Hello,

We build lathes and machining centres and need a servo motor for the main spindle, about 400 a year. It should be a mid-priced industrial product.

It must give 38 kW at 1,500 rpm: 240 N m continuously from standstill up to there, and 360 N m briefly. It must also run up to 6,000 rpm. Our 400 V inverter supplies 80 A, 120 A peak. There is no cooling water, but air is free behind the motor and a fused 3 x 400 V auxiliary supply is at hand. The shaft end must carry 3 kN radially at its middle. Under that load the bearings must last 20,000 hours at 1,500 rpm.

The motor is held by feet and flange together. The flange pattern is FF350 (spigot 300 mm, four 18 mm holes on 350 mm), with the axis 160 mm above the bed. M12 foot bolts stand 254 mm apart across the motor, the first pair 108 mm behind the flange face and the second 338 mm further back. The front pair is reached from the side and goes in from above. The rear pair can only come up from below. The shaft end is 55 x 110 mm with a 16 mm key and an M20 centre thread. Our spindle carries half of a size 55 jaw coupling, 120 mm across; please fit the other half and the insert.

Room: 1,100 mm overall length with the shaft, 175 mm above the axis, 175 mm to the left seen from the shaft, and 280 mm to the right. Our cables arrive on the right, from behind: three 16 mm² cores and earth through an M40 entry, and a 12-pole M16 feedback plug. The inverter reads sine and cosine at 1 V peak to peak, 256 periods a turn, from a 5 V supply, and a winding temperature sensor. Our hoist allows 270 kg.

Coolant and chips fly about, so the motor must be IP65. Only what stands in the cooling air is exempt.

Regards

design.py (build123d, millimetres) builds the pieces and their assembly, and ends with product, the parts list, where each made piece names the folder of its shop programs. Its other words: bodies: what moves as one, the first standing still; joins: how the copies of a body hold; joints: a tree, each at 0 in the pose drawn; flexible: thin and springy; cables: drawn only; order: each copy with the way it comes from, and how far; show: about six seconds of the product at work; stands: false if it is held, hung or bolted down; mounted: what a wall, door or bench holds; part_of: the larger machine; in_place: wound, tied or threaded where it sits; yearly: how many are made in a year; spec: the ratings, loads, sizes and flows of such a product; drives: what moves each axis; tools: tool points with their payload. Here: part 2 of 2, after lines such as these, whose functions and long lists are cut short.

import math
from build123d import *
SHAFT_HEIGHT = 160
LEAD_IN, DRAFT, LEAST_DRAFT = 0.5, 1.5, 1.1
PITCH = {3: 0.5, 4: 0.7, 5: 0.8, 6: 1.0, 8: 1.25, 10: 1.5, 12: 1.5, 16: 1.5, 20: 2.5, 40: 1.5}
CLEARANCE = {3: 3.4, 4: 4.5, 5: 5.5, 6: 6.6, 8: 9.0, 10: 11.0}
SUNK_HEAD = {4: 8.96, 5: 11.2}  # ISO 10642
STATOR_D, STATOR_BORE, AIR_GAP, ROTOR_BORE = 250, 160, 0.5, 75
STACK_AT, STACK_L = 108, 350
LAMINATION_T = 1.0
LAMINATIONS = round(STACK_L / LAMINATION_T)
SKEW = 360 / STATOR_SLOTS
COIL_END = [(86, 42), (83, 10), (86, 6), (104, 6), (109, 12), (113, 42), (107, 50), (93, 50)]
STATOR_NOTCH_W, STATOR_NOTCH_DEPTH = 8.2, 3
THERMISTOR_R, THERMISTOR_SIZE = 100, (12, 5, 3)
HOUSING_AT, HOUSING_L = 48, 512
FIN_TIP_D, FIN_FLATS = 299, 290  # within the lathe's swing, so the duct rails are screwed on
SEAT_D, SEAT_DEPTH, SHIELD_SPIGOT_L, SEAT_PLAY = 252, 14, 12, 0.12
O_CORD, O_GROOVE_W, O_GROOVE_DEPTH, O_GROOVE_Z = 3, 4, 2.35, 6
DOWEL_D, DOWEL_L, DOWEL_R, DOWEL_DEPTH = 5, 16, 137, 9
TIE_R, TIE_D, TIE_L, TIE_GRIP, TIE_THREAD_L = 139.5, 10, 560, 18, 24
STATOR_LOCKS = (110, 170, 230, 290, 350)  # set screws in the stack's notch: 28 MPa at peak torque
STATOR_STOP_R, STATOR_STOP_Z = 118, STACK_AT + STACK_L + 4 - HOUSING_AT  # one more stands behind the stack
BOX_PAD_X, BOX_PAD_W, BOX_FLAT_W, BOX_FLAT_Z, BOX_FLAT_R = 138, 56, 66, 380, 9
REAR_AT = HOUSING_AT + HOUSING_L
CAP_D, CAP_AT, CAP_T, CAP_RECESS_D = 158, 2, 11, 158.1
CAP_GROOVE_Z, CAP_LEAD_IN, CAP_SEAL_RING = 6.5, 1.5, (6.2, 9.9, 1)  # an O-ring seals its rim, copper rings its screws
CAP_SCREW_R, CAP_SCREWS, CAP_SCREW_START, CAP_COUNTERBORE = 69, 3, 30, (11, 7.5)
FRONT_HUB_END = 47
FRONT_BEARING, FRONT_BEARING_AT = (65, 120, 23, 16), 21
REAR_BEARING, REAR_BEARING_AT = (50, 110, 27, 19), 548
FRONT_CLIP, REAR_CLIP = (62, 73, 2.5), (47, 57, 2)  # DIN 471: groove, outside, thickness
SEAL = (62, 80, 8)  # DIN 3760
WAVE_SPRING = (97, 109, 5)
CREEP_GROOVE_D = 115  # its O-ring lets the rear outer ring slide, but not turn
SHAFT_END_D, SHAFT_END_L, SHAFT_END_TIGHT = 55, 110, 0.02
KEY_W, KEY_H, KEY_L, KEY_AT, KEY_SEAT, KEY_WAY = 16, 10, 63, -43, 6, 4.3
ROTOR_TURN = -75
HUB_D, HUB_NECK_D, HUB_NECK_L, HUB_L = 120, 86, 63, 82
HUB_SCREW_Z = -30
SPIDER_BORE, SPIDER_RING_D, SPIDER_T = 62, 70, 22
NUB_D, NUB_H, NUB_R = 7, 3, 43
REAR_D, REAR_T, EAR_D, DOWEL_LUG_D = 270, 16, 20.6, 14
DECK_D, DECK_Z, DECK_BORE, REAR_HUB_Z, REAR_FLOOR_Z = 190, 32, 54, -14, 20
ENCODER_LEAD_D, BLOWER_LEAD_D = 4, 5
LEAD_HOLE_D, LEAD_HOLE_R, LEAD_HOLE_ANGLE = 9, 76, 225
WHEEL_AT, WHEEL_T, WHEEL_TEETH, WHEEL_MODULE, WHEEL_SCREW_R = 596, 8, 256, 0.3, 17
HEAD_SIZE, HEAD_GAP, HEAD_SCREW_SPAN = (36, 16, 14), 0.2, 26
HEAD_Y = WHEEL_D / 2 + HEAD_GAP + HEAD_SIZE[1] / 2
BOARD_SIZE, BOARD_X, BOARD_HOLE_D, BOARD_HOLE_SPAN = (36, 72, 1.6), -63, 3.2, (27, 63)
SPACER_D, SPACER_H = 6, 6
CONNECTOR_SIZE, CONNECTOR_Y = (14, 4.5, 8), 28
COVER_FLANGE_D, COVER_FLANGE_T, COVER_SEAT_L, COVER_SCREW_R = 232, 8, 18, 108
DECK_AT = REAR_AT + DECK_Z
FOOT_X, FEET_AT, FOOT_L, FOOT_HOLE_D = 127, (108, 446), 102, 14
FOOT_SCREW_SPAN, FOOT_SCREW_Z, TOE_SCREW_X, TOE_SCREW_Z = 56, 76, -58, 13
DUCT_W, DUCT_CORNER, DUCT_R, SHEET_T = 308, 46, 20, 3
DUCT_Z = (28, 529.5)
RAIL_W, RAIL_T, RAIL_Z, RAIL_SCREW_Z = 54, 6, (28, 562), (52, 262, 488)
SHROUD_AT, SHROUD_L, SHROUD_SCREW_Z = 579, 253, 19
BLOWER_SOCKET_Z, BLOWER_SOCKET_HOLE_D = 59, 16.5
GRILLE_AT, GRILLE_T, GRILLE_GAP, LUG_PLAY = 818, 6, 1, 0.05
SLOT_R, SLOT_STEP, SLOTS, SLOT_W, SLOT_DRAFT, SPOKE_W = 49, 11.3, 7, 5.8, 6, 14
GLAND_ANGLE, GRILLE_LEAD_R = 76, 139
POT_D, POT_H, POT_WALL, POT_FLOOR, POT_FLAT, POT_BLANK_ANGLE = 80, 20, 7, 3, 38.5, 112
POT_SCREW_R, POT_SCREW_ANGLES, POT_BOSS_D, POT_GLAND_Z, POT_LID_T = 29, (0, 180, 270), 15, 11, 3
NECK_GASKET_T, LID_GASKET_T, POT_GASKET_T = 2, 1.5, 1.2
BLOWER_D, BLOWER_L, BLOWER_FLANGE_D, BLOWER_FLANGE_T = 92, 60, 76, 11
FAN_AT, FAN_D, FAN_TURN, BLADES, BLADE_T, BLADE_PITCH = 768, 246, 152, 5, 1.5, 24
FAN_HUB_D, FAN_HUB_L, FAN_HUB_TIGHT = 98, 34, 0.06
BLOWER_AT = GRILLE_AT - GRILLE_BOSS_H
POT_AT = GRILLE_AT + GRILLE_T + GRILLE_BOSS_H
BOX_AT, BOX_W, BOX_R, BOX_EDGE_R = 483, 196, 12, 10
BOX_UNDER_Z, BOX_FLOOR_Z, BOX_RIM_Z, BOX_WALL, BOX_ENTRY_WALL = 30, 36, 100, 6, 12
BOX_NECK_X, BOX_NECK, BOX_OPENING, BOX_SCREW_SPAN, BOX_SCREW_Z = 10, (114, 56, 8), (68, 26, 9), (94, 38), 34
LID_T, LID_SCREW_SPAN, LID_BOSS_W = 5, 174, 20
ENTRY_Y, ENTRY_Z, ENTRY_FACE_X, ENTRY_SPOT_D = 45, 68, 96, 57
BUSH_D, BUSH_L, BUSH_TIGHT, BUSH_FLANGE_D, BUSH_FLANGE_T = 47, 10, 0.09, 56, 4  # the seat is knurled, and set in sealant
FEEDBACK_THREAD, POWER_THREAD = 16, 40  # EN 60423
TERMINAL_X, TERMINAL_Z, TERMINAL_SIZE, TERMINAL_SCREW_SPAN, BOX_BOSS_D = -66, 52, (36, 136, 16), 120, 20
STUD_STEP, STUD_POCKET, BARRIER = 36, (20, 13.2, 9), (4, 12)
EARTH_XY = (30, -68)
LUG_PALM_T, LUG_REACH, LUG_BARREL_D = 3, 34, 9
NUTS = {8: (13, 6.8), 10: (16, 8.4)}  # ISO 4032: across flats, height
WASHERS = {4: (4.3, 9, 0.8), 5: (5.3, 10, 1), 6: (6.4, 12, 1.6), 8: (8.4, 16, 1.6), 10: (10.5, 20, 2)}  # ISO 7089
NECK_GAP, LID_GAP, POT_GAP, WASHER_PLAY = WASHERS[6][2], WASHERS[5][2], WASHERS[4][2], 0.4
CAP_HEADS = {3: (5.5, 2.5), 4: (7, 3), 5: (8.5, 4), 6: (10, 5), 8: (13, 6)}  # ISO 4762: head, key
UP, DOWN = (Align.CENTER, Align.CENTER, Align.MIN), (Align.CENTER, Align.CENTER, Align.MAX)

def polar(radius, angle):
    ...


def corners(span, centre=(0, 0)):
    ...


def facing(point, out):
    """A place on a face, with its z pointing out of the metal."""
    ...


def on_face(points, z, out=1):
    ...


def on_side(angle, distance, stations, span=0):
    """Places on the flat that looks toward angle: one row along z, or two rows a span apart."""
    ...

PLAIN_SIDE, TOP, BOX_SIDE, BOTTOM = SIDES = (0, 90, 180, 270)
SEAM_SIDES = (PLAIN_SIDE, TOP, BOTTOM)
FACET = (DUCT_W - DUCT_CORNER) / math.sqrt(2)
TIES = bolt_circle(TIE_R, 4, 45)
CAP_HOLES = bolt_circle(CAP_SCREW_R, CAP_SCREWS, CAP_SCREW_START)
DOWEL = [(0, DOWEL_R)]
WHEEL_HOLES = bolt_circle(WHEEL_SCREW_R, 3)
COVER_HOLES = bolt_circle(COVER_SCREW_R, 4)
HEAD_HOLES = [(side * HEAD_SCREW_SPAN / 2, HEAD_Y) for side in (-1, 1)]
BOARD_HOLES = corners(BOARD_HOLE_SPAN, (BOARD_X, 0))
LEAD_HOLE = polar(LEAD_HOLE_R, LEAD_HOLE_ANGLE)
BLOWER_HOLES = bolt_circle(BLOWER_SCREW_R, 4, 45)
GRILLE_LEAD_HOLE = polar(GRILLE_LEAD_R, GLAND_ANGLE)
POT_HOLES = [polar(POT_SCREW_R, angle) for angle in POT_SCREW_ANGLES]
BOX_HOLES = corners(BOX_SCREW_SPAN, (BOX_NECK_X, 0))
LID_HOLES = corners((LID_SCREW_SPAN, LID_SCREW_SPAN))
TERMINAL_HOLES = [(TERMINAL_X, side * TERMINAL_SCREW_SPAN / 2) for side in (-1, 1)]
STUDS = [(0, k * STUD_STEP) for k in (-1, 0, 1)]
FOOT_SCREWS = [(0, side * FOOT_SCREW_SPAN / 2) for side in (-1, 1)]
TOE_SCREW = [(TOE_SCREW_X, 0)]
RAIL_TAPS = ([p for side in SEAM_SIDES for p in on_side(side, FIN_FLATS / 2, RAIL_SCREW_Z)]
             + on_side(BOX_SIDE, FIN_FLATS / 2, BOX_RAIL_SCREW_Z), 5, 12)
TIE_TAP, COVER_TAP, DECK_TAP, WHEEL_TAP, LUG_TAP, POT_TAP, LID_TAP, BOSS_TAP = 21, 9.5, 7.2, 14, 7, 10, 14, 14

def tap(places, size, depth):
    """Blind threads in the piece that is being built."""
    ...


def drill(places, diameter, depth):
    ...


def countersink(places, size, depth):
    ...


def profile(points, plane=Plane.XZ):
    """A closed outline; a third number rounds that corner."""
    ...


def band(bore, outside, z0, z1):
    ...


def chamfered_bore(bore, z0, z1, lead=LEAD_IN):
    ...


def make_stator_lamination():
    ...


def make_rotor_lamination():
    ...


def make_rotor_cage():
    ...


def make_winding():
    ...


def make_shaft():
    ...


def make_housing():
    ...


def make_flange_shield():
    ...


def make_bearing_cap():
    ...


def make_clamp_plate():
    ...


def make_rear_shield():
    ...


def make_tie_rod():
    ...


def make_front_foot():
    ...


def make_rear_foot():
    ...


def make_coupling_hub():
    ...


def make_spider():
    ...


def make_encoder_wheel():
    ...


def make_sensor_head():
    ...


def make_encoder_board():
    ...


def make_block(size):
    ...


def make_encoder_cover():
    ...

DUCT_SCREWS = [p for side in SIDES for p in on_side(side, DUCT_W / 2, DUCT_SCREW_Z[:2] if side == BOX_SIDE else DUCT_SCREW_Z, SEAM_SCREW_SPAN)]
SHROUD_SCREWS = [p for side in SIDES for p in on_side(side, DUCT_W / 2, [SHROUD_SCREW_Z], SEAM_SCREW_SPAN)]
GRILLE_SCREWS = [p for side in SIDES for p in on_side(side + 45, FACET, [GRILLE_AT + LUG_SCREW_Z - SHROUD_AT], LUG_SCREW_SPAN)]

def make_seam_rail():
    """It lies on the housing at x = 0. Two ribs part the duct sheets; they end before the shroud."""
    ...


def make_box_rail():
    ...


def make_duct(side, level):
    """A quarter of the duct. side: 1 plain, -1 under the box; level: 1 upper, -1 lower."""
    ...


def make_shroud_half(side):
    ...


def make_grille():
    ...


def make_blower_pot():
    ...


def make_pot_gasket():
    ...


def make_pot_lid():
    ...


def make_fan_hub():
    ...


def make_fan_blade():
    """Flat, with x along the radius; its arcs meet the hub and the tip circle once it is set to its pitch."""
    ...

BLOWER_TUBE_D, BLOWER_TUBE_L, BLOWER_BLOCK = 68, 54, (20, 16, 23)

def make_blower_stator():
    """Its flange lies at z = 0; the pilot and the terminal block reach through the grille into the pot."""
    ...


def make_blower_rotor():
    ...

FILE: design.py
# ---------------------------------------------------------------- terminal box

def box_body(top=BOX_RIM_Z, neck_face=0.0):
    """The outside of the box with its neck, drafted from the rim."""
    grown = 2 * (top - BOX_RIM_Z) * math.tan(math.radians(LEAST_DRAFT))
    with BuildPart() as body:
        with BuildSketch(Plane.XY.offset(top)):
            RectangleRounded(BOX_W + grown, BOX_W + grown, BOX_R + grown / 2)
        extrude(amount=BOX_UNDER_Z - top, taper=LEAST_DRAFT)
        fillet(body.edges().group_by(Axis.Z)[0], BOX_EDGE_R)
        with BuildSketch(Plane.XY.offset(BOX_UNDER_Z)):
            with Locations((BOX_NECK_X, 0)):
                RectangleRounded(*BOX_NECK)
        extrude(amount=neck_face - BOX_UNDER_Z, taper=LEAST_DRAFT)
    return body.part


def box_mouth():
    """The opening at the rim, with a boss in each corner for a lid screw."""
    with BuildSketch() as sketch:
        with Locations(((BOX_WALL - BOX_ENTRY_WALL) / 2, 0)):
            Rectangle(BOX_W - BOX_WALL - BOX_ENTRY_WALL, BOX_W - 2 * BOX_WALL)
        with GridLocations(BOX_W, BOX_W, 2, 2):
            Rectangle(2 * LID_BOSS_W, 2 * LID_BOSS_W, mode=Mode.SUBTRACT)
        fillet(sketch.vertices(), 3.9)
    return sketch.sketch


def box_room(boss_top=TERMINAL_Z):
    with BuildPart() as room:
        extrude(Pos(0, 0, BOX_RIM_Z) * box_mouth(), BOX_FLOOR_Z - BOX_RIM_Z, taper=DRAFT)
        fillet(room.edges().group_by(Axis.Z)[0], 2)
        with BuildSketch(Plane.XY.offset(BOX_FLOOR_Z)):
            with Locations(*TERMINAL_HOLES, EARTH_XY):
                Circle(BOX_BOSS_D / 2)
        extrude(amount=boss_top - BOX_FLOOR_Z, taper=3, mode=Mode.SUBTRACT)
    return room.part


ENTRIES = [facing((ENTRY_FACE_X, side * ENTRY_Y, ENTRY_Z), (1, 0, 0)) for side in (1, -1)]


def make_terminal_box():
    body, room = box_body(), box_room()
    with BuildPart() as part:
        add(body)
        add(room, mode=Mode.SUBTRACT)
        with BuildSketch():
            with Locations((BOX_NECK_X, 0)):
                RectangleRounded(*BOX_OPENING)
        extrude(amount=BOX_FLOOR_Z, mode=Mode.SUBTRACT)
        drill(on_face(BOX_HOLES, BOX_FLOOR_Z), CLEARANCE[6], BOX_FLOOR_Z)
        drill(on_face(BOX_HOLES, BOX_FLOOR_Z), 12, BOX_FLOOR_Z - BOX_SCREW_Z)
        tap(on_face(LID_HOLES, BOX_RIM_Z), 5, LID_TAP)
        tap(on_face(TERMINAL_HOLES, TERMINAL_Z), 6, BOSS_TAP)
        tap(on_face([EARTH_XY], TERMINAL_Z), 8, BOSS_TAP)
        with Locations(*ENTRIES):
            Cylinder(ENTRY_SPOT_D / 2, BUSH_FLANGE_T, align=UP, mode=Mode.SUBTRACT)
            Cylinder(BUSH_D / 2, BOX_ENTRY_WALL + 1, align=DOWN, mode=Mode.SUBTRACT)
            Cone(BUSH_D / 2, BUSH_D / 2 + LEAD_IN, LEAD_IN, align=DOWN, mode=Mode.SUBTRACT)
    return part.part


def make_box_lid():
    with BuildPart() as part:
        with BuildSketch():
            RectangleRounded(BOX_W, BOX_W, BOX_R)
        extrude(amount=LID_T)
        countersink(on_face(LID_HOLES, LID_T), 5, LID_T)
    return part.part


def make_lid_gasket():
    with BuildPart() as part:
        with BuildSketch():
            RectangleRounded(BOX_W, BOX_W, BOX_R)
        extrude(amount=LID_GASKET_T)
        extrude(box_mouth(), LID_GASKET_T, mode=Mode.SUBTRACT)
        with Locations(*LID_HOLES):
            Hole((WASHERS[5][1] + WASHER_PLAY) / 2)
    return part.part


def make_neck_gasket():
    with BuildPart() as part:
        with BuildSketch():
            RectangleRounded(*BOX_NECK)
            RectangleRounded(*BOX_OPENING, mode=Mode.SUBTRACT)
        extrude(amount=NECK_GASKET_T)
        with Locations(*corners(BOX_SCREW_SPAN)):
            Hole((WASHERS[6][1] + WASHER_PLAY) / 2)
    return part.part


def make_terminal_board():
    """Pockets under it keep the studs' heads from turning; barriers part the phases. The brass nuts take 6 N m."""
    width, _, height = TERMINAL_SIZE
    with BuildPart() as part:
        Box(*TERMINAL_SIZE, align=UP)
        with Locations((0, 0, height)), GridLocations(0, STUD_STEP, 1, 2):
            Box(width, *BARRIER, align=UP)
        with BuildSketch():
            with Locations(*STUDS):
                RectangleRounded(*STUD_POCKET[:2], 3.5)
        extrude(amount=STUD_POCKET[2], mode=Mode.SUBTRACT)
        drill(on_face(STUDS, height), CLEARANCE[8], height)
        drill(on_face([(0, y) for _, y in TERMINAL_HOLES], height), CLEARANCE[6], height)
    return part.part


BUSH_R = (BUSH_D + BUSH_TIGHT) / 2
BUSH_OUTSIDE = [(BUSH_R - LEAD_IN, -BUSH_L), (BUSH_R, 1.5 - BUSH_L), (BUSH_R, 0), (BUSH_FLANGE_D / 2, 0),
                (BUSH_FLANGE_D / 2, BUSH_FLANGE_T - 1), (BUSH_FLANGE_D / 2 - 1, BUSH_FLANGE_T)]


def make_entry_bush(thread):
    # The entries' threads are in pressed bushes, not in the wall
    with BuildPart() as part:
        revolve(profile([(thread / 2, -BUSH_L), *BUSH_OUTSIDE, (thread / 2, BUSH_FLANGE_T)]), Axis.Z)
    return part.part


# ---------------------------------------------------------------- bought parts

def hexagon(across_flats, z):
    with BuildSketch(Plane.XY.offset(z)) as sketch:
        RegularPolygon(across_flats / 2, 6, major_radius=False)
    return sketch.sketch


def shank(size, length):
    return [(0, -length), (size / 2 - 0.4, -length), (size / 2, 0.4 - length)]


def make_cap_screw(size, length):
    head, key = CAP_HEADS[size]
    with BuildPart() as part:
        revolve(profile([*shank(size, length), (size / 2, 0), (head / 2, 0), (head / 2, 0.9 * size), (head / 2 - 0.1 * size, size), (0, size)]), Axis.Z)
        extrude(hexagon(key, size), -0.55 * size, mode=Mode.SUBTRACT)
    return part.part


def make_sunk_screw(size, length):
    with BuildPart() as part:
        revolve(profile([*shank(size, length), (size / 2, (size - SUNK_HEAD[size]) / 2), (SUNK_HEAD[size] / 2, 0), (0, 0)]), Axis.Z)
        extrude(hexagon(0.6 * size, 0), -0.45 * size, mode=Mode.SUBTRACT)
    return part.part


def make_set_screw(size, length):
    with BuildPart() as part:
        revolve(profile([*shank(size, length), (size / 2, 0), (0, 0)]), Axis.Z)
        extrude(hexagon(size / 2, 0), -0.5 * size, mode=Mode.SUBTRACT)
    return part.part


def make_hex_bolt(size, length):
    with BuildPart() as part:
        revolve(profile([*shank(size, length), (size / 2, 0), (0, 0)]), Axis.Z)
        extrude(hexagon(NUTS[size][0], 0), 0.66 * size)
    return part.part


def make_nut(size, across_flats, height):
    with BuildPart() as part:
        extrude(hexagon(across_flats, 0), height)
        Hole(size / 2)
    return part.part


def make_ring(bore, outside, height):
    with BuildPart() as part:
        revolve(band(bore, outside, 0, height), Axis.Z)
    return part.part


def make_dowel():
    with BuildPart() as part:
        Cylinder(DOWEL_D / 2, DOWEL_L, align=UP)
        chamfer(part.edges().filter_by(GeomType.CIRCLE), LEAD_IN)
    return part.part


def make_key():
    with BuildPart() as part:
        with BuildSketch(Plane.YZ):
            SlotOverall(KEY_L, KEY_W, rotation=90)
        extrude(amount=KEY_H)
        chamfer(part.edges().group_by(Axis.X)[0] + part.edges().group_by(Axis.X)[-1], LEAD_IN)
    return part.part


def make_circlip(groove, outside, thickness):
    with BuildPart() as part:
        with BuildSketch():
            Circle(outside / 2)
            Circle(groove / 2, mode=Mode.SUBTRACT)
            Rectangle(outside, 4, align=(Align.MIN, Align.CENTER), mode=Mode.SUBTRACT)
            with Locations(*[polar((groove + outside) / 4, angle) for angle in (-10, 10)]):
                Circle(1.25, mode=Mode.SUBTRACT)
        extrude(amount=thickness)
    return part.part


def make_o_ring(seat):
    with BuildPart() as part:
        Torus((o_ring_bore(seat) + O_CORD) / 2, O_CORD / 2)
    return part.part


def o_ring_bore(seat):
    return math.floor(seat - 2 * O_GROOVE_DEPTH)


def make_inner_ring(bore, outside, width, ball):
    land = (bore + outside) / 4 - 0.32 * ball
    with BuildPart() as part:
        revolve(profile([(land, 0), (land, width), *chamfered_bore(bore, 0, width, 1.2)]), Axis.Z)
        with Locations((0, 0, width / 2)):
            Torus((bore + outside) / 4, ball / 2 + 0.03, mode=Mode.SUBTRACT)
    return part.part


def make_outer_ring(bore, outside, width, ball):
    """With its balls and both shields."""
    track, r = (bore + outside) / 4, outside / 2
    with BuildPart() as part:
        revolve(profile([(track - 0.3 * ball, 0.5), (track + 0.32 * ball, 0.5), (track + 0.32 * ball, 0), (r - 1.2, 0), (r, 1.2), (r, width / 2),
                         (track + 0.3 * ball, width / 2), (track + 0.3 * ball, 1.5), (track - 0.3 * ball, 1.5)]), Axis.Z)
        mirror(about=Plane.XY.offset(width / 2))
        with Locations((0, 0, width / 2)), PolarLocations(track, int(3.8 * track / ball), 15):
            Sphere(ball / 2)
    return part.part


def make_shaft_seal():
    lip, rim, width = SEAL[0] / 2, SEAL[1] / 2, SEAL[2]
    with BuildPart() as part:
        revolve(profile([(lip + 1, 0), (rim - LEAD_IN, 0), (rim, LEAD_IN), (rim, width), (rim - 2, width), (rim - 2, 2),
                         (lip + 3, 2), (lip + 3, width - 1), (lip + 1, width - 1), (lip, width - 2), (lip, width - 3)]), Axis.Z)
    return part.part


def make_grommet(cable, wall):
    r = LEAD_HOLE_D / 2
    with BuildPart() as part:
        revolve(profile([(cable / 2, 1.5), (r + 1.5, 1.5), (r + 1.5, 0), (r, 0), (r, -wall), (r + 0.6, -wall - 0.7),
                         (r - 0.5, -wall - 3), (cable / 2, -wall - 3)]), Axis.Z)
    return part.part


def make_gland():
    with BuildPart() as part:
        revolve(profile([(0, -8), (6, -8), (6, 5.5), (8.4, 5.5), (8.4, 17), (6, 22), (0, 22)]), Axis.Z)
        extrude(hexagon(15, 0), 3.5)
        drill(on_face([(0, 0)], 22), 5.2, 30)
    return part.part


def make_round_socket(poles):
    """Panel socket with a thread M16 x 1.5 behind its hexagon, and a keyed, threaded mouth."""
    with BuildPart() as part:
        revolve(profile([(0, -14), (8, -14), (8, 0), (12, 0), (12, 2), (9, 2), (9, 14), (8, 14), (8, 26), (6, 26), (6, 16), (0, 16)]), Axis.Z)
        extrude(hexagon(20, 2), 5)
        with Locations((0, 0, 16)):
            with PolarLocations(3.6, poles):
                Cylinder(0.5, 6, align=UP)
            with Locations((0, 5.8)):
                Box(1.5, 1.6, 7, align=UP)
    return part.part


def make_angled_plug():
    """Its coupling nut starts at z = 0; the cable leaves toward -y."""
    with BuildPart() as part:
        Cylinder(11, 8, align=UP)
        with Locations((0, 0, 8)):
            Cylinder(12.5, 3, align=UP)
        with Locations((0, -9, 11)):
            Box(21, 40, 20, align=UP)
        fillet(part.edges().group_by(Axis.Z)[-1], 4)
        with Locations(facing((0, -29, 21), (0, -1, 0))):
            Cylinder(10.4, 22, align=UP)
            Cylinder(8, 43, align=UP)
            Cylinder(5, 52, align=UP)
        for z in (24, 33):
            extrude(facing((0, -29, 21), (0, -1, 0)) * hexagon(18, z), 6)
        Cylinder(8, 10, align=UP, mode=Mode.SUBTRACT)
    return part.part


def make_cable_lug():
    with BuildPart() as part:
        with BuildSketch():
            Circle(8)
            Rectangle(LUG_REACH / 2 + 2, LUG_BARREL_D - 2, align=(Align.MIN, Align.CENTER))
            Circle(WASHERS[8][0] / 2, mode=Mode.SUBTRACT)
        extrude(amount=LUG_PALM_T)
        with Locations(facing((LUG_REACH, 0, LUG_BARREL_D / 2 + 0.2), (1, 0, 0))):
            Cylinder(LUG_BARREL_D / 2, LUG_REACH / 2 + 2, align=DOWN)
    return part.part


def make_blanking_plug():
    with BuildPart() as part:
        revolve(profile([*shank(POWER_THREAD, 12), (POWER_THREAD / 2, 0), (22.5, 0), (22.5, 1.5), (22, 2), (0, 2)]), Axis.Z)
        extrude(hexagon(10, 2), -6, mode=Mode.SUBTRACT)
    return part.part


# ---------------------------------------------------------------- places in the motor

def on_axis(at, turn=0):
    """The frame of a round piece that starts so far behind the flange face."""
    return Plane((0, at, SHAFT_HEIGHT), x_dir=(-1, 0, 0), z_dir=(0, 1, 0)).location * Rot(0, 0, turn)


HOUSING, REAR, DECK, SHROUD = on_axis(HOUSING_AT), on_axis(REAR_AT), on_axis(DECK_AT), on_axis(SHROUD_AT)
GRILLE, POT, ROTOR = on_axis(GRILLE_AT), on_axis(POT_AT), on_axis(0, ROTOR_TURN)
COIL_TIP = on_axis(STACK_AT + STACK_L + COIL_END[-1][1])
BOARD = DECK * Pos(BOARD_X, 0, SPACER_H)
BOX = Plane((BOX_PAD_X + NECK_GAP, BOX_AT, SHAFT_HEIGHT), x_dir=(0, 1, 0), z_dir=(1, 0, 0)).location
TERMINALS = BOX * Pos(TERMINAL_X, 0, TERMINAL_Z)
FEEDBACK, POWER = (BOX * entry * Pos(0, 0, BUSH_FLANGE_T) for entry in ENTRIES)
BLOWER_SOCKET = Plane((DUCT_W / 2, SHROUD_AT + BLOWER_SOCKET_Z, SHAFT_HEIGHT), x_dir=(0, 1, 0), z_dir=(1, 0, 0)).location
GLAND = POT * on_side(GLAND_ANGLE, POT_FLAT, [POT_GLAND_Z])[0]
FEET = [Pos(0, at, 0) * Rot(0, 0, turn) * Pos(FOOT_X, 0, 0) for at in FEET_AT for turn in (0, 180)]
RAILS = {side: HOUSING * Rot(0, 0, side) * Pos(FIN_FLATS / 2, 0, 0) for side in SIDES}
LUG_Z = TERMINAL_SIZE[2] + WASHERS[8][2] + NUTS[8][1]
LAYERS = [STACK_AT + k * LAMINATION_T for k in range(LAMINATIONS)]

if __name__ == "__main__":
    stator_lamination, rotor_lamination = make_stator_lamination(), make_rotor_lamination()
    front_foot, rear_foot = make_front_foot(), make_rear_foot()
    tie_rod, seam_rail, fan_blade = make_tie_rod(), make_seam_rail(), make_fan_blade()
    sheet_screw, rail_screw, foot_screw = make_sunk_screw(4, 8), make_sunk_screw(5, 16), make_cap_screw(8, 35)
    assembly = Compound(children=[
        HOUSING * make_housing(),  # Housing-1
        *[on_axis(at) * stator_lamination for at in LAYERS],  # Stator lamination
        on_axis(STACK_AT) * make_winding(),  # Winding-1
        COIL_TIP * Pos(-THERMISTOR_R, 0, 0) * make_block(THERMISTOR_SIZE),  # Thermistor-1
        *[HOUSING * p * make_set_screw(8, 20) for p in on_side(TOP, STATOR_D / 2 - STATOR_NOTCH_DEPTH + 20, STATOR_LOCKS)],  # Stator set screw
        HOUSING * on_side(TOP, STATOR_STOP_R + 25, [STATOR_STOP_Z])[0] * make_set_screw(8, 25),  # Stator stop screw-1
        *[place * front_foot for place in FEET[:2]],  # Front foot
        *[place * rear_foot for place in FEET[2:]],  # Rear foot
        *[place * p * foot_screw for place in FEET for p in on_face(FOOT_SCREWS, FOOT_SCREW_Z, -1)],  # Foot screw
        *[place * p * make_cap_screw(8, 30) for place in FEET for p in on_face(TOE_SCREW, TOE_SCREW_Z, -1)],  # Toe screw
        *[HOUSING * p * make_dowel() for p in on_face(DOWEL, DOWEL_L / 2, -1) + on_face(DOWEL, HOUSING_L - DOWEL_L / 2)],  # Dowel

        on_axis(0) * make_flange_shield(),  # Flange shield-1
        REAR * make_rear_shield(),  # Rear shield-1
        *[on_axis(at) * make_o_ring(SEAT_D) for at in (HOUSING_AT + O_GROOVE_Z, REAR_AT - O_GROOVE_Z)],  # Shield O-ring
        *[HOUSING * p * tie_rod for p in on_face(TIES, -TIE_GRIP)],  # Tie rod
        *[REAR * p * make_ring(*WASHERS[10]) for p in on_face(TIES, REAR_T)],  # Tie washer
        *[REAR * p * make_nut(10, *NUTS[10]) for p in on_face(TIES, REAR_T + WASHERS[10][2])],  # Tie nut
        on_axis(CAP_AT) * make_bearing_cap(),  # Bearing cap-1
        on_axis(CAP_AT + CAP_T - SEAL[2]) * make_shaft_seal(),  # Shaft seal-1
        on_axis(FRONT_HUB_END) * make_clamp_plate(),  # Clamp plate-1
        on_axis(CAP_AT + CAP_GROOVE_Z) * make_o_ring(CAP_RECESS_D),  # Cap O-ring-1
        *[on_axis(CAP_AT) * p * make_ring(*CAP_SEAL_RING) for p in on_face(CAP_HOLES, CAP_COUNTERBORE[1], -1)],  # Copper washer
        *[on_axis(CAP_AT) * p * make_cap_screw(6, 50) for p in on_face(CAP_HOLES, CAP_COUNTERBORE[1] - CAP_SEAL_RING[2], -1)],  # Cap screw
        on_axis(FRONT_BEARING_AT) * make_outer_ring(*FRONT_BEARING),  # Front bearing outer-1
        on_axis(FRONT_BEARING_AT) * make_inner_ring(*FRONT_BEARING),  # Front bearing inner-1
        on_axis(REAR_BEARING_AT) * make_outer_ring(*REAR_BEARING),  # Rear bearing outer-1
        on_axis(REAR_BEARING_AT) * make_inner_ring(*REAR_BEARING),  # Rear bearing inner-1
        on_axis(FRONT_BEARING_AT - FRONT_CLIP[2]) * make_circlip(*FRONT_CLIP),  # Front circlip-1
        on_axis(REAR_BEARING_AT + REAR_BEARING[2]) * make_circlip(*REAR_CLIP),  # Rear circlip-1
        on_axis(REAR_BEARING_AT + REAR_BEARING[2]) * make_ring(*WAVE_SPRING),  # Wave spring-1
        REAR * make_o_ring(CREEP_GROOVE_D),  # Bearing O-ring-1

        ROTOR * make_shaft(),  # Shaft-1
        *[on_axis(at, SKEW * (k + 0.5) / LAMINATIONS) * rotor_lamination for k, at in enumerate(LAYERS)],  # Rotor lamination
        on_axis(STACK_AT) * make_rotor_cage(),  # Rotor cage-1
        ROTOR * Pos(SHAFT_END_D / 2 - KEY_SEAT, 0, KEY_AT) * make_key(),  # Key-1
        ROTOR * make_coupling_hub(),  # Coupling hub-1
        ROTOR * on_side(0, SHAFT_END_D / 2 - KEY_SEAT + KEY_H + 10, [HUB_SCREW_Z])[0] * make_set_screw(10, 10),  # Hub set screw-1
        ROTOR * Pos(0, 0, -HUB_L - NUB_H - SPIDER_T) * make_spider(),  # Spider-1

        ROTOR * Pos(0, 0, WHEEL_AT) * make_encoder_wheel(),  # Encoder wheel-1
        *[ROTOR * p * make_cap_screw(5, 20) for p in on_face(WHEEL_HOLES, WHEEL_AT + WHEEL_T)],  # Wheel screw
        DECK * Pos(0, HEAD_Y, 0) * make_sensor_head(),  # Sensor head-1
        *[DECK * p * make_cap_screw(4, 20) for p in on_face(HEAD_HOLES, HEAD_SIZE[2])],  # Head screw
        *[DECK * p * make_ring(BOARD_HOLE_D, SPACER_D, SPACER_H) for p in on_face(BOARD_HOLES, 0)],  # Board spacer
        BOARD * make_encoder_board(),  # Encoder board-1
        *[BOARD * Pos(0, side * CONNECTOR_Y, BOARD_SIZE[2]) * make_block(CONNECTOR_SIZE) for side in (-1, 1)],  # Board connector
        *[DECK * p * make_cap_screw(3, 12) for p in on_face(BOARD_HOLES, SPACER_H + BOARD_SIZE[2])],  # Board screw
        DECK * Pos(LEAD_HOLE) * make_grommet(ENCODER_LEAD_D, DECK_Z - REAR_FLOOR_Z),  # Shield grommet-1
        REAR * Pos(0, 0, DECK_Z - O_GROOVE_Z) * make_o_ring(DECK_D),  # Cover O-ring-1
        REAR * Pos(0, 0, REAR_T) * make_encoder_cover(),  # Encoder cover-1
        *[REAR * p * make_cap_screw(5, 16) for p in on_face(COVER_HOLES, REAR_T + COVER_FLANGE_T)],  # Cover screw

        *[RAILS[side] * seam_rail for side in SEAM_SIDES],  # Seam rail
        RAILS[BOX_SIDE] * make_box_rail(),  # Box rail-1
        *[HOUSING * p * Pos(0, 0, RAIL_T) * rail_screw for p in RAIL_TAPS[0]],  # Rail screw
        HOUSING * make_duct(1, 1),  # Upper left duct-1
        HOUSING * make_duct(1, -1),  # Lower left duct-1
        HOUSING * make_duct(-1, 1),  # Upper right duct-1
        HOUSING * make_duct(-1, -1),  # Lower right duct-1
        *[HOUSING * p * sheet_screw for p in DUCT_SCREWS],  # Duct screw

        BOX * Pos(BOX_NECK_X, 0, -NECK_GAP) * make_neck_gasket(),  # Neck gasket-1
        *[BOX * p * make_ring(*WASHERS[6]) for p in on_face(BOX_HOLES, -NECK_GAP)],  # Neck washer
        BOX * make_terminal_box(),  # Terminal box-1
        *[BOX * p * make_cap_screw(6, 45) for p in on_face(BOX_HOLES, BOX_SCREW_Z)],  # Box screw
        BOX * ENTRIES[0] * make_entry_bush(FEEDBACK_THREAD),  # Socket bush-1
        BOX * ENTRIES[1] * make_entry_bush(POWER_THREAD),  # Power bush-1
        FEEDBACK * make_round_socket(12),  # Feedback socket-1
        POWER * make_blanking_plug(),  # Blanking plug-1
        TERMINALS * make_terminal_board(),  # Terminal board-1
        *[TERMINALS * p * make_hex_bolt(8, 30) for p in on_face(STUDS, STUD_POCKET[2], -1)],  # Terminal stud
        *[TERMINALS * p * make_ring(*WASHERS[8]) for p in on_face(STUDS, TERMINAL_SIZE[2])],  # Stud washer
        *[TERMINALS * p * make_nut(8, *NUTS[8]) for p in on_face(STUDS, TERMINAL_SIZE[2] + WASHERS[8][2])],  # Stud nut
        *[TERMINALS * p * make_cable_lug() for p in on_face(STUDS, LUG_Z)],  # Cable lug
        *[TERMINALS * p * make_ring(*WASHERS[8]) for p in on_face(STUDS, LUG_Z + LUG_PALM_T)],  # Terminal washer
        *[TERMINALS * p * make_nut(8, *NUTS[8]) for p in on_face(STUDS, LUG_Z + LUG_PALM_T + WASHERS[8][2])],  # Terminal nut
        *[BOX * p * make_ring(*WASHERS[6]) for p in on_face(TERMINAL_HOLES, TERMINAL_Z + TERMINAL_SIZE[2])],  # Terminal board washer
        *[BOX * p * make_cap_screw(6, 30) for p in on_face(TERMINAL_HOLES, TERMINAL_Z + TERMINAL_SIZE[2] + WASHERS[6][2])],  # Terminal board screw
        BOX * Pos(*EARTH_XY, TERMINAL_Z) * make_cable_lug(),  # Earth lug-1
        BOX * Pos(*EARTH_XY, TERMINAL_Z + LUG_PALM_T) * make_ring(*WASHERS[8]),  # Earth washer-1
        BOX * Pos(*EARTH_XY, TERMINAL_Z + LUG_PALM_T + WASHERS[8][2]) * make_hex_bolt(8, 16),  # Earth screw-1
        BOX * Pos(0, 0, BOX_RIM_Z) * make_lid_gasket(),  # Lid gasket-1
        *[BOX * p * make_ring(*WASHERS[5]) for p in on_face(LID_HOLES, BOX_RIM_Z)],  # Lid washer
        BOX * Pos(0, 0, BOX_RIM_Z + LID_GAP) * make_box_lid(),  # Box lid-1
        *[BOX * p * rail_screw for p in on_face(LID_HOLES, BOX_RIM_Z + LID_GAP + LID_T)],  # Lid screw

        SHROUD * make_shroud_half(1),  # Left shroud half-1
        SHROUD * make_shroud_half(-1),  # Right shroud half-1
        *[SHROUD * p * sheet_screw for p in SHROUD_SCREWS],  # Shroud screw
        BLOWER_SOCKET * make_round_socket(4),  # Blower socket-1
        BLOWER_SOCKET * Pos(0, 0, -SHEET_T - 4) * make_nut(16, 20, 4),  # Socket nut-1
        BLOWER_SOCKET * Pos(0, 0, 16) * make_angled_plug(),  # Blower plug-1
        GRILLE * make_grille(),  # Grille-1
        *[SHROUD * p * sheet_screw for p in GRILLE_SCREWS],  # Grille screw
        GRILLE * Pos(*GRILLE_LEAD_HOLE, GRILLE_T) * make_grommet(BLOWER_LEAD_D, GRILLE_T),  # Grille grommet-1
        on_axis(BLOWER_AT) * make_blower_stator(),  # Blower stator-1
        on_axis(BLOWER_AT) * make_blower_rotor(),  # Blower rotor-1
        on_axis(FAN_AT - FAN_HUB_L / 2) * make_fan_hub(),  # Fan hub-1
        *[on_axis(FAN_AT, FAN_TURN + k * 360 / BLADES) * Rot(BLADE_PITCH, 0, 0) * fan_blade for k in range(BLADES)],  # Fan blade
        POT * make_blower_pot(),  # Blower pot-1
        *[POT * p * make_cap_screw(4, 20) for p in on_face(BLOWER_HOLES, POT_FLOOR)],  # Blower screw
        GLAND * make_gland(),  # Pot gland-1
        POT * Pos(0, 0, POT_H) * make_pot_gasket(),  # Pot gasket-1
        *[POT * p * make_ring(*WASHERS[4]) for p in on_face(POT_HOLES, POT_H)],  # Pot washer
        POT * Pos(0, 0, POT_H + POT_GAP) * make_pot_lid(),  # Pot lid-1
        *[POT * p * make_sunk_screw(4, 12) for p in on_face(POT_HOLES, POT_H + POT_GAP + POT_LID_T)],  # Pot screw
    ])


# ---------------------------------------------------------------- the product

def copies(name, count):
    return [f"{name}-{k + 1}" for k in range(count)]


def made(material, finish, *names):
    return {name: {"folder": name.lower().replace(" ", "_"), "material": material, "finish": finish} for name in names}


def thread(male, size, z0, z1, pitch=None, at=(0, 0)):
    return {"male": male, "d": size, "pitch": pitch or PITCH[size], "from": [*at, z0], "to": [*at, z1]}


def way(place, direction=(0, 0, 1)):
    return [round(v, 4) for v in (place * Pos(direction)).position - place.position]


def via(place, point, direction):
    """A point of a cable, given in the frame of a piece."""
    return ["frame", [round(v, 2) for v in (place * Pos(point)).position], way(place, direction)]


def put(names, direction, travel):
    return {"put": [names] if isinstance(names, str) else names, "from": direction, "travel": travel}


def screw_in(name, frame, places):
    """A step for each side that these screws go in from."""
    sides = {}
    for copy, place in zip(copies(name, len(places)), places):
        sides.setdefault(tuple(way(frame * place)), []).append(copy)
    return [put(names, list(direction), 30) for direction, names in sides.items()]


FRONT, BACK, LEFT, RIGHT, ABOVE, BELOW = [0, -1, 0], [0, 1, 0], [-1, 0, 0], [1, 0, 0], [0, 0, 1], [0, 0, -1]
BODY_PAINT, IRON_PAINT = "#3a3836 paint", "#3b332e paint"
STATOR_STACK, ROTOR_STACK = copies("Stator lamination", LAMINATIONS), copies("Rotor lamination", LAMINATIONS)
FAN_BLADES, ALL_FEET = copies("Fan blade", BLADES), copies("Front foot", 2) + copies("Rear foot", 2)
FRONT_BEARING_NAME = "deep-groove ball bearing 6213-2Z C3, 65 x 120 x 23, greased for 6000 rpm"
REAR_BEARING_NAME = "deep-groove ball bearing 6310-2Z C3, 50 x 110 x 27, greased for 6000 rpm"
BLOWER_NAME = "external-rotor fan motor, size 068, 3 x 400 V 130 W 2700 rpm, with ball bearings and thermal cut-out"
COIL_Z = COIL_END[5][0] - 2 - BOX_PAD_X - NECK_GAP  # where the phase leads leave the coil end, in the box's frame

product = {
    "name": "Main spindle servo motor, frame 160, 38 kW",
    "yearly": 400,
    "pieces": {
        **made("aluminium 6063-T6", BODY_PAINT, "Housing", "Seam rail"),
        **made("steel DC01", "steel", "Stator lamination", "Rotor lamination"),
        **made("aluminium A380", "aluminium", "Rotor cage"),
        **made("cast iron", BODY_PAINT, "Front foot", "Rear foot", "Rear shield"),

        "Flange shield": {"folder": "flange_shield", "material": "cast iron", "finish": IRON_PAINT,
                          "threads": [thread(False, TIE_D, HOUSING_AT, HOUSING_AT - TIE_TAP, at=at) for at in TIES]},
        "Tie rod": {"folder": "tie_rod", "material": "steel C45", "finish": "blackened steel",
                    "threads": [thread(True, TIE_D, 0, TIE_THREAD_L), thread(True, TIE_D, TIE_L, TIE_L - TIE_THREAD_L)]},
        **made("steel C45", "steel", "Shaft", "Coupling hub", "Clamp plate", "Encoder wheel"),
        **made("steel C45", BODY_PAINT, "Bearing cap"),
        **made("aluminium A356", BODY_PAINT, "Terminal box", "Encoder cover"),
        **made("aluminium A356", "#55514b paint", "Grille"),
        **made("aluminium 5052-H32", BODY_PAINT, "Upper left duct", "Lower left duct", "Upper right duct", "Lower right duct",
               "Left shroud half", "Right shroud half", "Box rail", "Box lid"),
        **made("aluminium 6061-T6", "#55514b paint", "Blower pot"),
        **made("aluminium 5052-H32", "#55514b paint", "Pot lid"),
        **made("mild steel S235", "#4d4036 paint", "Fan hub", "Fan blade"),
        **made("rubber FKM", "black rubber", "Neck gasket"),
        **made("foam", "black rubber", "Lid gasket", "Pot gasket"),  # closed-cell silicone sponge
        **made("brass C360", "nickel", "Socket bush", "Power bush"),
        **made("phenolic laminate", "#6b2f22 plastic", "Terminal board"),
        **made("FR4", "green", "Encoder board"),
        "Winding": {"bought": "enamelled copper wire 1.12 mm, class H, with aramid slot liners and wedges: three phases of 40 turns, "
                              "four poles, in star, 400 V 80 A, wound in place", "material": "copper", "finish": "copper", "grams": 16000},
        "Thermistor": {"bought": "winding thermistor, NTC, 155 C", "finish": "white plastic", "grams": 2},
        "Front bearing outer": {"bought": FRONT_BEARING_NAME, "finish": "steel", "grams": 700},
        "Front bearing inner": {"bought": FRONT_BEARING_NAME, "finish": "steel", "grams": 300},
        "Rear bearing outer": {"bought": REAR_BEARING_NAME, "finish": "steel", "grams": 790},
        "Rear bearing inner": {"bought": REAR_BEARING_NAME, "finish": "steel", "grams": 290},
        "Front circlip": {"bought": "circlip DIN 471 65 x 2.5", "material": "spring steel", "finish": "blackened steel", "flexible": True},
        "Rear circlip": {"bought": "circlip DIN 471 50 x 2", "material": "spring steel", "finish": "blackened steel", "flexible": True},
        "Wave spring": {"bought": "bearing preload wave spring 109 x 97, free height 9, 500 N at 5", "finish": "steel", "grams": 35},
        "Shaft seal": {"bought": "radial shaft seal DIN 3760 A 62 x 80 x 8 FKM", "material": "rubber FKM", "finish": "black rubber", "grams": 25},
        "Shield O-ring": {"bought": f"ORING {o_ring_bore(SEAT_D)}x{O_CORD}", "material": "rubber FKM"},
        "Bearing O-ring": {"bought": f"ORING {o_ring_bore(CREEP_GROOVE_D)}x{O_CORD}", "material": "rubber FKM"},
        "Cap O-ring": {"bought": f"ORING {o_ring_bore(CAP_RECESS_D)}x{O_CORD}", "material": "rubber FKM"},
        "Copper washer": {"bought": "copper washer DIN 7603 A 6 x 10 x 1", "material": "copper", "finish": "copper"},
        "Cover O-ring": {"bought": f"ORING {o_ring_bore(DECK_D)}x{O_CORD}", "material": "rubber NBR"},
        "Key": {"bought": "parallel key DIN 6885 A 16 x 10 x 63", "material": "steel C45", "finish": "steel"},
        "Spider": {"bought": "jaw coupling spider, size 55, polyurethane 64 Shore D", "material": "TPU", "finish": "#a9bd7e plastic"},
        "Sensor head": {"bought": "magnetoresistive gear-tooth sensor head, module 0.3, sine and cosine bridges, 5 V 10 mA",
                        "finish": "black plastic", "grams": 20},
        "Board connector": {"bought": "JST PH 6-pole keyed header with its plug", "finish": "white plastic", "grams": 1},
        "Board spacer": {"bought": "spacer sleeve 6 x 3.2 x 6", "material": "brass C360", "finish": "brass"},
        "Shield grommet": {"bought": "cable grommet 4 x 9, wall 12", "material": "silicone", "finish": "black rubber"},
        "Grille grommet": {"bought": "cable grommet 5 x 9, wall 6", "material": "rubber NBR", "finish": "black rubber"},
        "Feedback socket": {"bought": "round panel socket M16, 12 poles, IP67", "finish": "nickel", "grams": 35,
                            "threads": [thread(True, FEEDBACK_THREAD, 0, -14)]},
        "Blower socket": {"bought": "round panel socket M16, 3 poles and earth, 400 V 5 A, IP67", "finish": "nickel", "grams": 35,
                          "threads": [thread(True, 16, 0, -14), thread(True, 16, 26, 14, 0.75)]},
        "Socket nut": {"bought": "lock nut M16 x 1.5", "material": "brass C360", "finish": "nickel", "threads": [thread(False, 16, 0, 4)]},
        "Blower plug": {"bought": "angled round plug M16, 3 poles and earth, 400 V 5 A, IP67", "finish": "nickel", "grams": 90,
                        "threads": [thread(False, 16, 0, 10, 0.75)]},
        "Blanking plug": {"bought": "blanking plug M40 x 1.5, IP68", "material": "PA6", "finish": "black plastic",
                          "threads": [thread(True, POWER_THREAD, 0, -12)]},
        **{name: {"bought": "tubular cable lug 16 mm2 M8", "material": "copper", "finish": "tin"} for name in ("Cable lug", "Earth lug")},
        "Blower stator": {"bought": BLOWER_NAME, "finish": "black paint", "grams": 1100,
                          "threads": [thread(False, 4, 0, 1 - BLOWER_FLANGE_T, at=at) for at in BLOWER_HOLES]},
        "Blower rotor": {"bought": BLOWER_NAME, "finish": "black paint", "grams": 700},
        "Pot gland": {"bought": "GLAND M12", "finish": "nickel"},
        "Dowel": {"bought": f"ISO2338 {DOWEL_D}x{DOWEL_L}"},
        "Stator set screw": {"bought": "ISO4026 M8x20"},
        "Stator stop screw": {"bought": "ISO4026 M8x25"},
        "Hub set screw": {"bought": "ISO4026 M10x10"},
        "Foot screw": {"bought": "ISO4762 M8x35"},
        "Toe screw": {"bought": "ISO4762 M8x30"},
        "Tie washer": {"bought": "ISO7089 M10"},
        "Tie nut": {"bought": "ISO4032 M10"},
        "Cap screw": {"bought": "ISO4762 M6x50", "finish": "blackened steel"},
        "Wheel screw": {"bought": "ISO4762 M5x20"},
        "Head screw": {"bought": "ISO4762 M4x20"},
        "Board screw": {"bought": "ISO4762 M3x12"},
        "Cover screw": {"bought": "ISO4762 M5x16"},
        "Rail screw": {"bought": "ISO10642 M5x16", "finish": BODY_PAINT},
        **{name: {"bought": "ISO10642 M4x8", "finish": BODY_PAINT} for name in ("Duct screw", "Shroud screw", "Grille screw")},
        "Box screw": {"bought": "ISO4762 M6x45"},
        "Terminal stud": {"bought": "ISO4017 M8x30", "finish": "brass"},
        **{name: {"bought": "ISO4032 M8", "finish": "brass"} for name in ("Stud nut", "Terminal nut")},
        **{name: {"bought": "ISO7089 M8", "finish": "brass"} for name in ("Stud washer", "Terminal washer", "Earth washer")},
        "Earth screw": {"bought": "ISO4017 M8x16", "finish": "brass"},
        **{name: {"bought": "ISO7089 M6"} for name in ("Terminal board washer", "Neck washer")},
        "Lid washer": {"bought": "ISO7089 M5"},
        "Pot washer": {"bought": "ISO7089 M4"},
        "Terminal board screw": {"bought": "ISO4762 M6x30"},
        "Lid screw": {"bought": "ISO10642 M5x16", "finish": "blackened steel"},
        "Blower screw": {"bought": "ISO4762 M4x20"},
        "Pot screw": {"bought": "ISO10642 M4x12", "finish": "blackened steel"},
    },
    "bodies": {
        "frame": ["Housing-1"],
        "rotor": ["Shaft-1", "Rotor cage-1", "Front bearing inner-1", "Rear bearing inner-1", "Front circlip-1", "Rear circlip-1",
                  "Key-1", "Coupling hub-1", "Hub set screw-1", "Spider-1", "Encoder wheel-1", *copies("Wheel screw", 3), *ROTOR_STACK],
        "fan": ["Blower rotor-1", "Fan hub-1", *FAN_BLADES],
    },
    "joins": [
        ["Winding-1", STATOR_STACK[0], "glue"],  # the impregnating resin bonds it to every lamination
        ["Thermistor-1", "Winding-1", "glue"],
        *[["Rotor cage-1", lamination, "overmould"] for lamination in ROTOR_STACK],  # cast through the stack
        ["Front bearing inner-1", "Shaft-1", "press"],
        ["Rear bearing inner-1", "Shaft-1", "press"],
        ["Front bearing outer-1", "Flange shield-1", "press"],  # a J6 transition fit, held between cap and plate
        ["Rear bearing outer-1", "Bearing O-ring-1", "press"],  # the squeezed ring stops it turning, but it slides
        ["Coupling hub-1", "Shaft-1", "press"],  # H7/m6, put on warm; key and set screw hold it
        ["Spider-1", "Coupling hub-1", "press"],  # spider and seal are drawn as squeezed
        ["Shaft seal-1", "Bearing cap-1", "press"],
        *[[dowel, "Housing-1", "press"] for dowel in copies("Dowel", 2)],
        ["Socket bush-1", "Terminal box-1", "press"],
        ["Power bush-1", "Terminal box-1", "press"],
        *[[connector, "Encoder board-1", "solder"] for connector in copies("Board connector", 2)],
        *[[copy, "Grille-1", "glue"] for copy in ("Blower pot-1", "Blower stator-1")],  # flange sealant; screws hold them
        # Thread locker, which in the housing's wall also seals
        *[[screw, "Housing-1", "glue"] for screw in (*copies("Stator set screw", len(STATOR_LOCKS)), "Stator stop screw-1")],
        *[[screw, "Shaft-1", "glue"] for screw in copies("Wheel screw", 3)],
        *[[screw, "Rear shield-1", "glue"] for screw in copies("Head screw", 2)],
        *[[screw, "Blower stator-1", "glue"] for screw in copies("Blower screw", 4)],
        *[[rod, "Flange shield-1", "glue"] for rod in copies("Tie rod", 4)],
        ["Hub set screw-1", "Coupling hub-1", "glue"],
        ["Left shroud half-1", "Right shroud half-1", "weld"],  # TIG butt seams, top and bottom
        *[[blade, "Fan hub-1", "weld"] for blade in FAN_BLADES],  # TIG fillets
        ["Fan hub-1", "Blower rotor-1", "press"],
        *[[lamination, "Housing-1", "press"] for lamination in STATOR_STACK],  # tight only while cool
        *[[lamination, "Shaft-1", "press"] for lamination in ROTOR_STACK],  # shrunk on warm
    ],
    "joints": [
        {"name": "spindle", "type": "hinge", "on": "frame", "moves": "rotor", "at": [0, FRONT_BEARING_AT, SHAFT_HEIGHT], "axis": BACK},
        {"name": "blower", "type": "hinge", "on": "frame", "moves": "fan", "at": [0, FAN_AT, SHAFT_HEIGHT], "axis": BACK},
    ],
    "drives": [
        {"joint": "spindle", "by": ["Winding-1", "Rotor cage-1"], "rated": 240, "peak": 360, "speed": 36000, "brake": False},
        {"joint": "blower", "by": ["Blower stator-1", "Blower rotor-1"], "rated": 0.3, "peak": 0.6, "speed": 16200, "brake": False},
    ],
    "tools": [{"on": "Coupling hub-1", "at": [0, -SHAFT_END_L / 2, SHAFT_HEIGHT], "payload_kg": 300}],
    # Rails, all from the machine's cabinet, where the fuses, the inverter and the stop circuit are:
    #   3 x 400 V, 80 A (120 A peak) from the inverter: M40 entry, studs U V W and earth screw, three leads of 16 mm2 to the winding
    #   3 x 400 V, 0.25 A from the blower's protective switch: angled plug, socket, four-core lead with earth to the blower motor
    #   5 V, 50 mA from the inverter's encoder input: feedback socket, six-core lead to the board, six-core lead to the sensor head
    #   Earth: the supply's core goes into the earth lug; four screws and washers on bare faces bond the box to the housing
    #   The thermistor's two leads go to the feedback socket; the inverter trips on heat or on loss of the signals
    "cables": [
        *[{"d": 8, "finish": colour, "through": [
            via(BOX, (x, y, COIL_Z), (0, 0, 1)), via(BOX, (x, y, BOX_FLOOR_Z), (0, 0, 1)),
            via(TERMINALS, (LUG_REACH, stud_y, LUG_Z + LUG_BARREL_D / 2), (-1, 0, 0))]}
          for (x, y), (_, stud_y), colour in zip(((12, -6), (1, 0), (12, 6)), STUDS, ("brown rubber", "black rubber", "grey rubber"))],
        *[{"d": 1.5, "finish": "white plastic", "through": [
            via(COIL_TIP, (-THERMISTOR_R - THERMISTOR_SIZE[0] / 2, core, THERMISTOR_SIZE[2] / 2), (-1, 0, 0)),
            via(BOX, (27, 6 + core, BOX_FLOOR_Z), (0, 0, 1)), via(BOX, (ENTRY_FACE_X - BUSH_L, ENTRY_Y + 3 + core, ENTRY_Z + 2), (1, 0, 0))]}
          for core in (-1, 1)],
        {"d": ENCODER_LEAD_D, "finish": "grey plastic", "through": [
            via(BOARD, (0, -CONNECTOR_Y, BOARD_SIZE[2] + CONNECTOR_SIZE[2]), (0, 0, 1)),
            via(DECK, ((BOARD_X + LEAD_HOLE[0]) / 2, (LEAD_HOLE[1] - CONNECTOR_Y) / 2, 30), (LEAD_HOLE[0] - BOARD_X, LEAD_HOLE[1] + CONNECTOR_Y, 0)),
            via(DECK, (*LEAD_HOLE, 16), (0, 0, -1)), via(REAR, (*LEAD_HOLE, -8), (0, 0, -1)),
            via(REAR, (-85, -22, -34), (-1, 1, -0.2)), via(BOX, (36, 0, -16), (0, 0, 1)), via(BOX, (36, 0, BOX_FLOOR_Z), (0, 0, 1)),
            via(BOX, (ENTRY_FACE_X - BUSH_L, ENTRY_Y - 2, ENTRY_Z - 1), (1, 0, 0))]},
        {"d": 3, "finish": "grey plastic", "through": [
            via(DECK, (0, HEAD_Y, HEAD_SIZE[2]), (0, 0, 1)),
            via(DECK, (BOARD_X / 2, (HEAD_Y + CONNECTOR_Y) / 2, 34), (BOARD_X, CONNECTOR_Y - HEAD_Y, 0)),
            via(BOARD, (0, CONNECTOR_Y, BOARD_SIZE[2] + CONNECTOR_SIZE[2]), (0, 0, -1))]},
        {"d": BLOWER_LEAD_D, "finish": "black rubber", "through": [
            via(BLOWER_SOCKET, (0, 0, -14), (0, 0, -1)), via(SHROUD, (-118, 30, 70), (0, 1, 0.3)),
            via(SHROUD, (-80, 115, 90), (1, 0.6, 0.2)), via(SHROUD, (*GRILLE_LEAD_HOLE, 150), (0, 0, 1)),
            via(GRILLE, (*GRILLE_LEAD_HOLE, GRILLE_T), (0, 0, 1)),
            via(GRILLE, (*polar(GRILLE_LEAD_R - 18, GLAND_ANGLE), GRILLE_T + 18), (*polar(-1, GLAND_ANGLE), 0)),
            via(GLAND, (0, 0, 22), (0, 0, -1)), via(GLAND, (0, 0, BLOWER_BLOCK[1] / 2 - POT_FLAT), (0, 0, -1))]},
    ],
    "order": [
        {"put": ["Housing-1"]},
        {"group": "stator", "steps": [
            {"put": STATOR_STACK[:1]}, *[put(lamination, BACK, 5) for lamination in STATOR_STACK[1:]],
            {"put": ["Winding-1"], "in_place": "wound"}, put("Thermistor-1", BACK, 20)]},
        put("@stator", BACK, 520),  # into the housing at 120 C
        put(copies("Stator set screw", len(STATOR_LOCKS)) + ["Stator stop screw-1"], ABOVE, 40),
        put(ALL_FEET, BELOW, 110),
        put(copies("Foot screw", 8) + copies("Toe screw", 4), BELOW, 120),
        put("Dowel-1", FRONT, 20),
        put("Dowel-2", BACK, 20),
        {"group": "cap", "steps": [{"put": ["Bearing cap-1"]}, put("Shaft seal-1", BACK, 30), put("Cap O-ring-1", BACK, 30)]},
        # The cage isn't pushed in, but cast in place through the clamped stack
        {"group": "core", "steps": [
            {"put": ROTOR_STACK[:1]}, *[put(lamination, BACK, 5) for lamination in ROTOR_STACK[1:]], put("Rotor cage-1", BACK, 400)]},
        {"group": "rotor", "steps": [
            {"put": ["Shaft-1"]}, put("@core", BACK, 530),
            put(["Rear bearing inner-1", "Rear bearing outer-1"], BACK, 70), put("Rear circlip-1", BACK, 40),
            put("Clamp plate-1", FRONT, 180),
            put(["Front bearing inner-1", "Front bearing outer-1"], FRONT, 160), put("Front circlip-1", FRONT, 140),
            put("Flange shield-1", FRONT, 180), put("@cap", FRONT, 140),
            put(copies("Copper washer", CAP_SCREWS), FRONT, 30), put(copies("Cap screw", CAP_SCREWS), FRONT, 60),
            # The hub goes on while the shaft's rear shoulder stands on a ring anvil, so that no bearing takes the force
            put("Key-1", way(ROTOR, (1, 0, 0)), 20), put("Coupling hub-1", FRONT, 120),
            put("Hub set screw-1", way(ROTOR, (1, 0, 0)), 30),
            put("Shield O-ring-1", BACK, 560)]},
        put("@rotor", FRONT, 580),
        put(copies("Tie rod", 4), BACK, 560),
        {"group": "rear shield", "steps": [
            {"put": ["Rear shield-1"]}, put("Shield O-ring-2", FRONT, 20), put("Wave spring-1", FRONT, 50),
            put("Bearing O-ring-1", FRONT, 30), put("Shield grommet-1", BACK, 30)]},
        put("@rear shield", BACK, 80),
        put(copies("Tie washer", 4), BACK, 30),
        put(copies("Tie nut", 4), BACK, 30),
        put("Encoder wheel-1", BACK, 30),
        put(copies("Wheel screw", 3), BACK, 30),
        put("Sensor head-1", BACK, 30),
        put(copies("Head screw", 2), BACK, 30),
        put(copies("Board spacer", 4), BACK, 30),
        {"group": "board", "steps": [{"put": ["Encoder board-1"]}, put(copies("Board connector", 2), BACK, 20)]},
        put("@board", BACK, 30),
        put(copies("Board screw", 4), BACK, 30),
        put("Cover O-ring-1", BACK, 40),
        put("Encoder cover-1", BACK, 60),
        put(copies("Cover screw", 4), BACK, 80),
        *[put(rail, way(RAILS[side], (1, 0, 0)), 30) for rail, side in zip(copies("Seam rail", 3), SEAM_SIDES)],
        put("Box rail-1", RIGHT, 30),
        *screw_in("Rail screw", HOUSING, RAIL_TAPS[0]),
        put("Lower left duct-1", BELOW, 170),
        put("Lower right duct-1", BELOW, 170),
        put("Upper left duct-1", [-1, 0, 1], 100),
        put("Upper right duct-1", [1, 0, 1], 100),
        *screw_in("Duct screw", HOUSING, DUCT_SCREWS),
        {"group": "box", "steps": [
            {"put": ["Terminal box-1"]}, put(["Socket bush-1", "Power bush-1"], BACK, 30),
            put(["Feedback socket-1", "Blanking plug-1"], BACK, 30)]},
        put("Neck gasket-1", RIGHT, 40),
        put(copies("Neck washer", 4), RIGHT, 40),
        put("@box", RIGHT, 60),
        put(copies("Box screw", 4), RIGHT, 120),
        {"group": "terminals", "steps": [
            {"put": ["Terminal board-1"]}, put(copies("Terminal stud", 3), LEFT, 50),
            put(copies("Stud washer", 3), RIGHT, 40), put(copies("Stud nut", 3), RIGHT, 40)]},
        put("@terminals", RIGHT, 80),
        put(copies("Terminal board washer", 2), RIGHT, 80),
        put(copies("Terminal board screw", 2), RIGHT, 80),
        put(copies("Cable lug", 3) + ["Earth lug-1"], RIGHT, 70),
        put(copies("Terminal washer", 3) + ["Earth washer-1"], RIGHT, 70),
        put(copies("Terminal nut", 3) + ["Earth screw-1"], RIGHT, 80),
        put("Lid gasket-1", RIGHT, 20),
        put(copies("Lid washer", 4), RIGHT, 20),
        put("Box lid-1", RIGHT, 20),
        put(copies("Lid screw", 4), RIGHT, 30),
        {"group": "wheel", "steps": [
            {"put": ["Fan hub-1"]},
            *[put(blade, way(on_axis(0, FAN_TURN + k * 360 / BLADES), (1, 0, 0)), 20) for k, blade in enumerate(FAN_BLADES)]]},
        {"group": "fan unit", "steps": [
            {"put": ["Blower stator-1", "Blower rotor-1"]}, put("@wheel", FRONT, 70), put("Grille-1", BACK, 50),
            put("Grille grommet-1", BACK, 20), put("Blower pot-1", BACK, 30), put(copies("Blower screw", 4), BACK, 50),
            put("Pot gland-1", way(GLAND), 20), put("Pot gasket-1", BACK, 20), put(copies("Pot washer", 3), BACK, 20),
            put("Pot lid-1", BACK, 20), put(copies("Pot screw", 3), BACK, 20)]},
        {"group": "blower", "steps": [
            {"put": ["Left shroud half-1"]}, put("Right shroud half-1", RIGHT, 30),
            put("Blower socket-1", RIGHT, 30), put("Socket nut-1", LEFT, 30),
            put("@fan unit", BACK, 110), *screw_in("Grille screw", SHROUD, GRILLE_SCREWS)]},
        put("@blower", BACK, 90),
        *screw_in("Shroud screw", SHROUD, SHROUD_SCREWS),
        put("Blower plug-1", RIGHT, 30),
        put("Spider-1", FRONT, 40),
    ],
    "show": [
        {"move": {"blower": 720}, "seconds": 1},
        {"move": {"spindle": 90, "blower": 1440}, "seconds": 1},
        {"move": {"spindle": -90, "blower": 2160}, "seconds": 1},
        {"move": {"spindle": 1080, "blower": 4680}, "seconds": 3.5, "steady": True},
    ],
    "stands": False,  # it is bolted to the machine
    "mounted": ALL_FEET,
    "part_of": "lathe or machining centre",
    "spec": {
        "grams": 240000, "size": [None, 960, 318], "volts": 400, "watts": 38000, "ip": 65,
        "mates": [["Flange shield-1", "PCD 350"], ["Shaft-1", "M20"], ["Power bush-1", "M40x1.5"]],
        "flows": [{"of": "air", "bar": 0.0013, "bore": 5, "in": via(GRILLE, (*polar(SLOT_R + 3 * SLOT_STEP, 45), GRILLE_T / 2), (0, 0, 1))[1],
                   "out": via(HOUSING, (*polar((FIN_TIP_D / 2 + FACET) / 2, 45), DUCT_Z[0] + SHEET_T), (0, 0, 1))[1]}],
        "loads": [{"joint": "spindle", "newton_metres": 360},
                  {"on": "Coupling hub-1", "newtons": 3000, "way": BELOW, "at": [0, -SHAFT_END_L / 2, SHAFT_HEIGHT]}],
    },
}
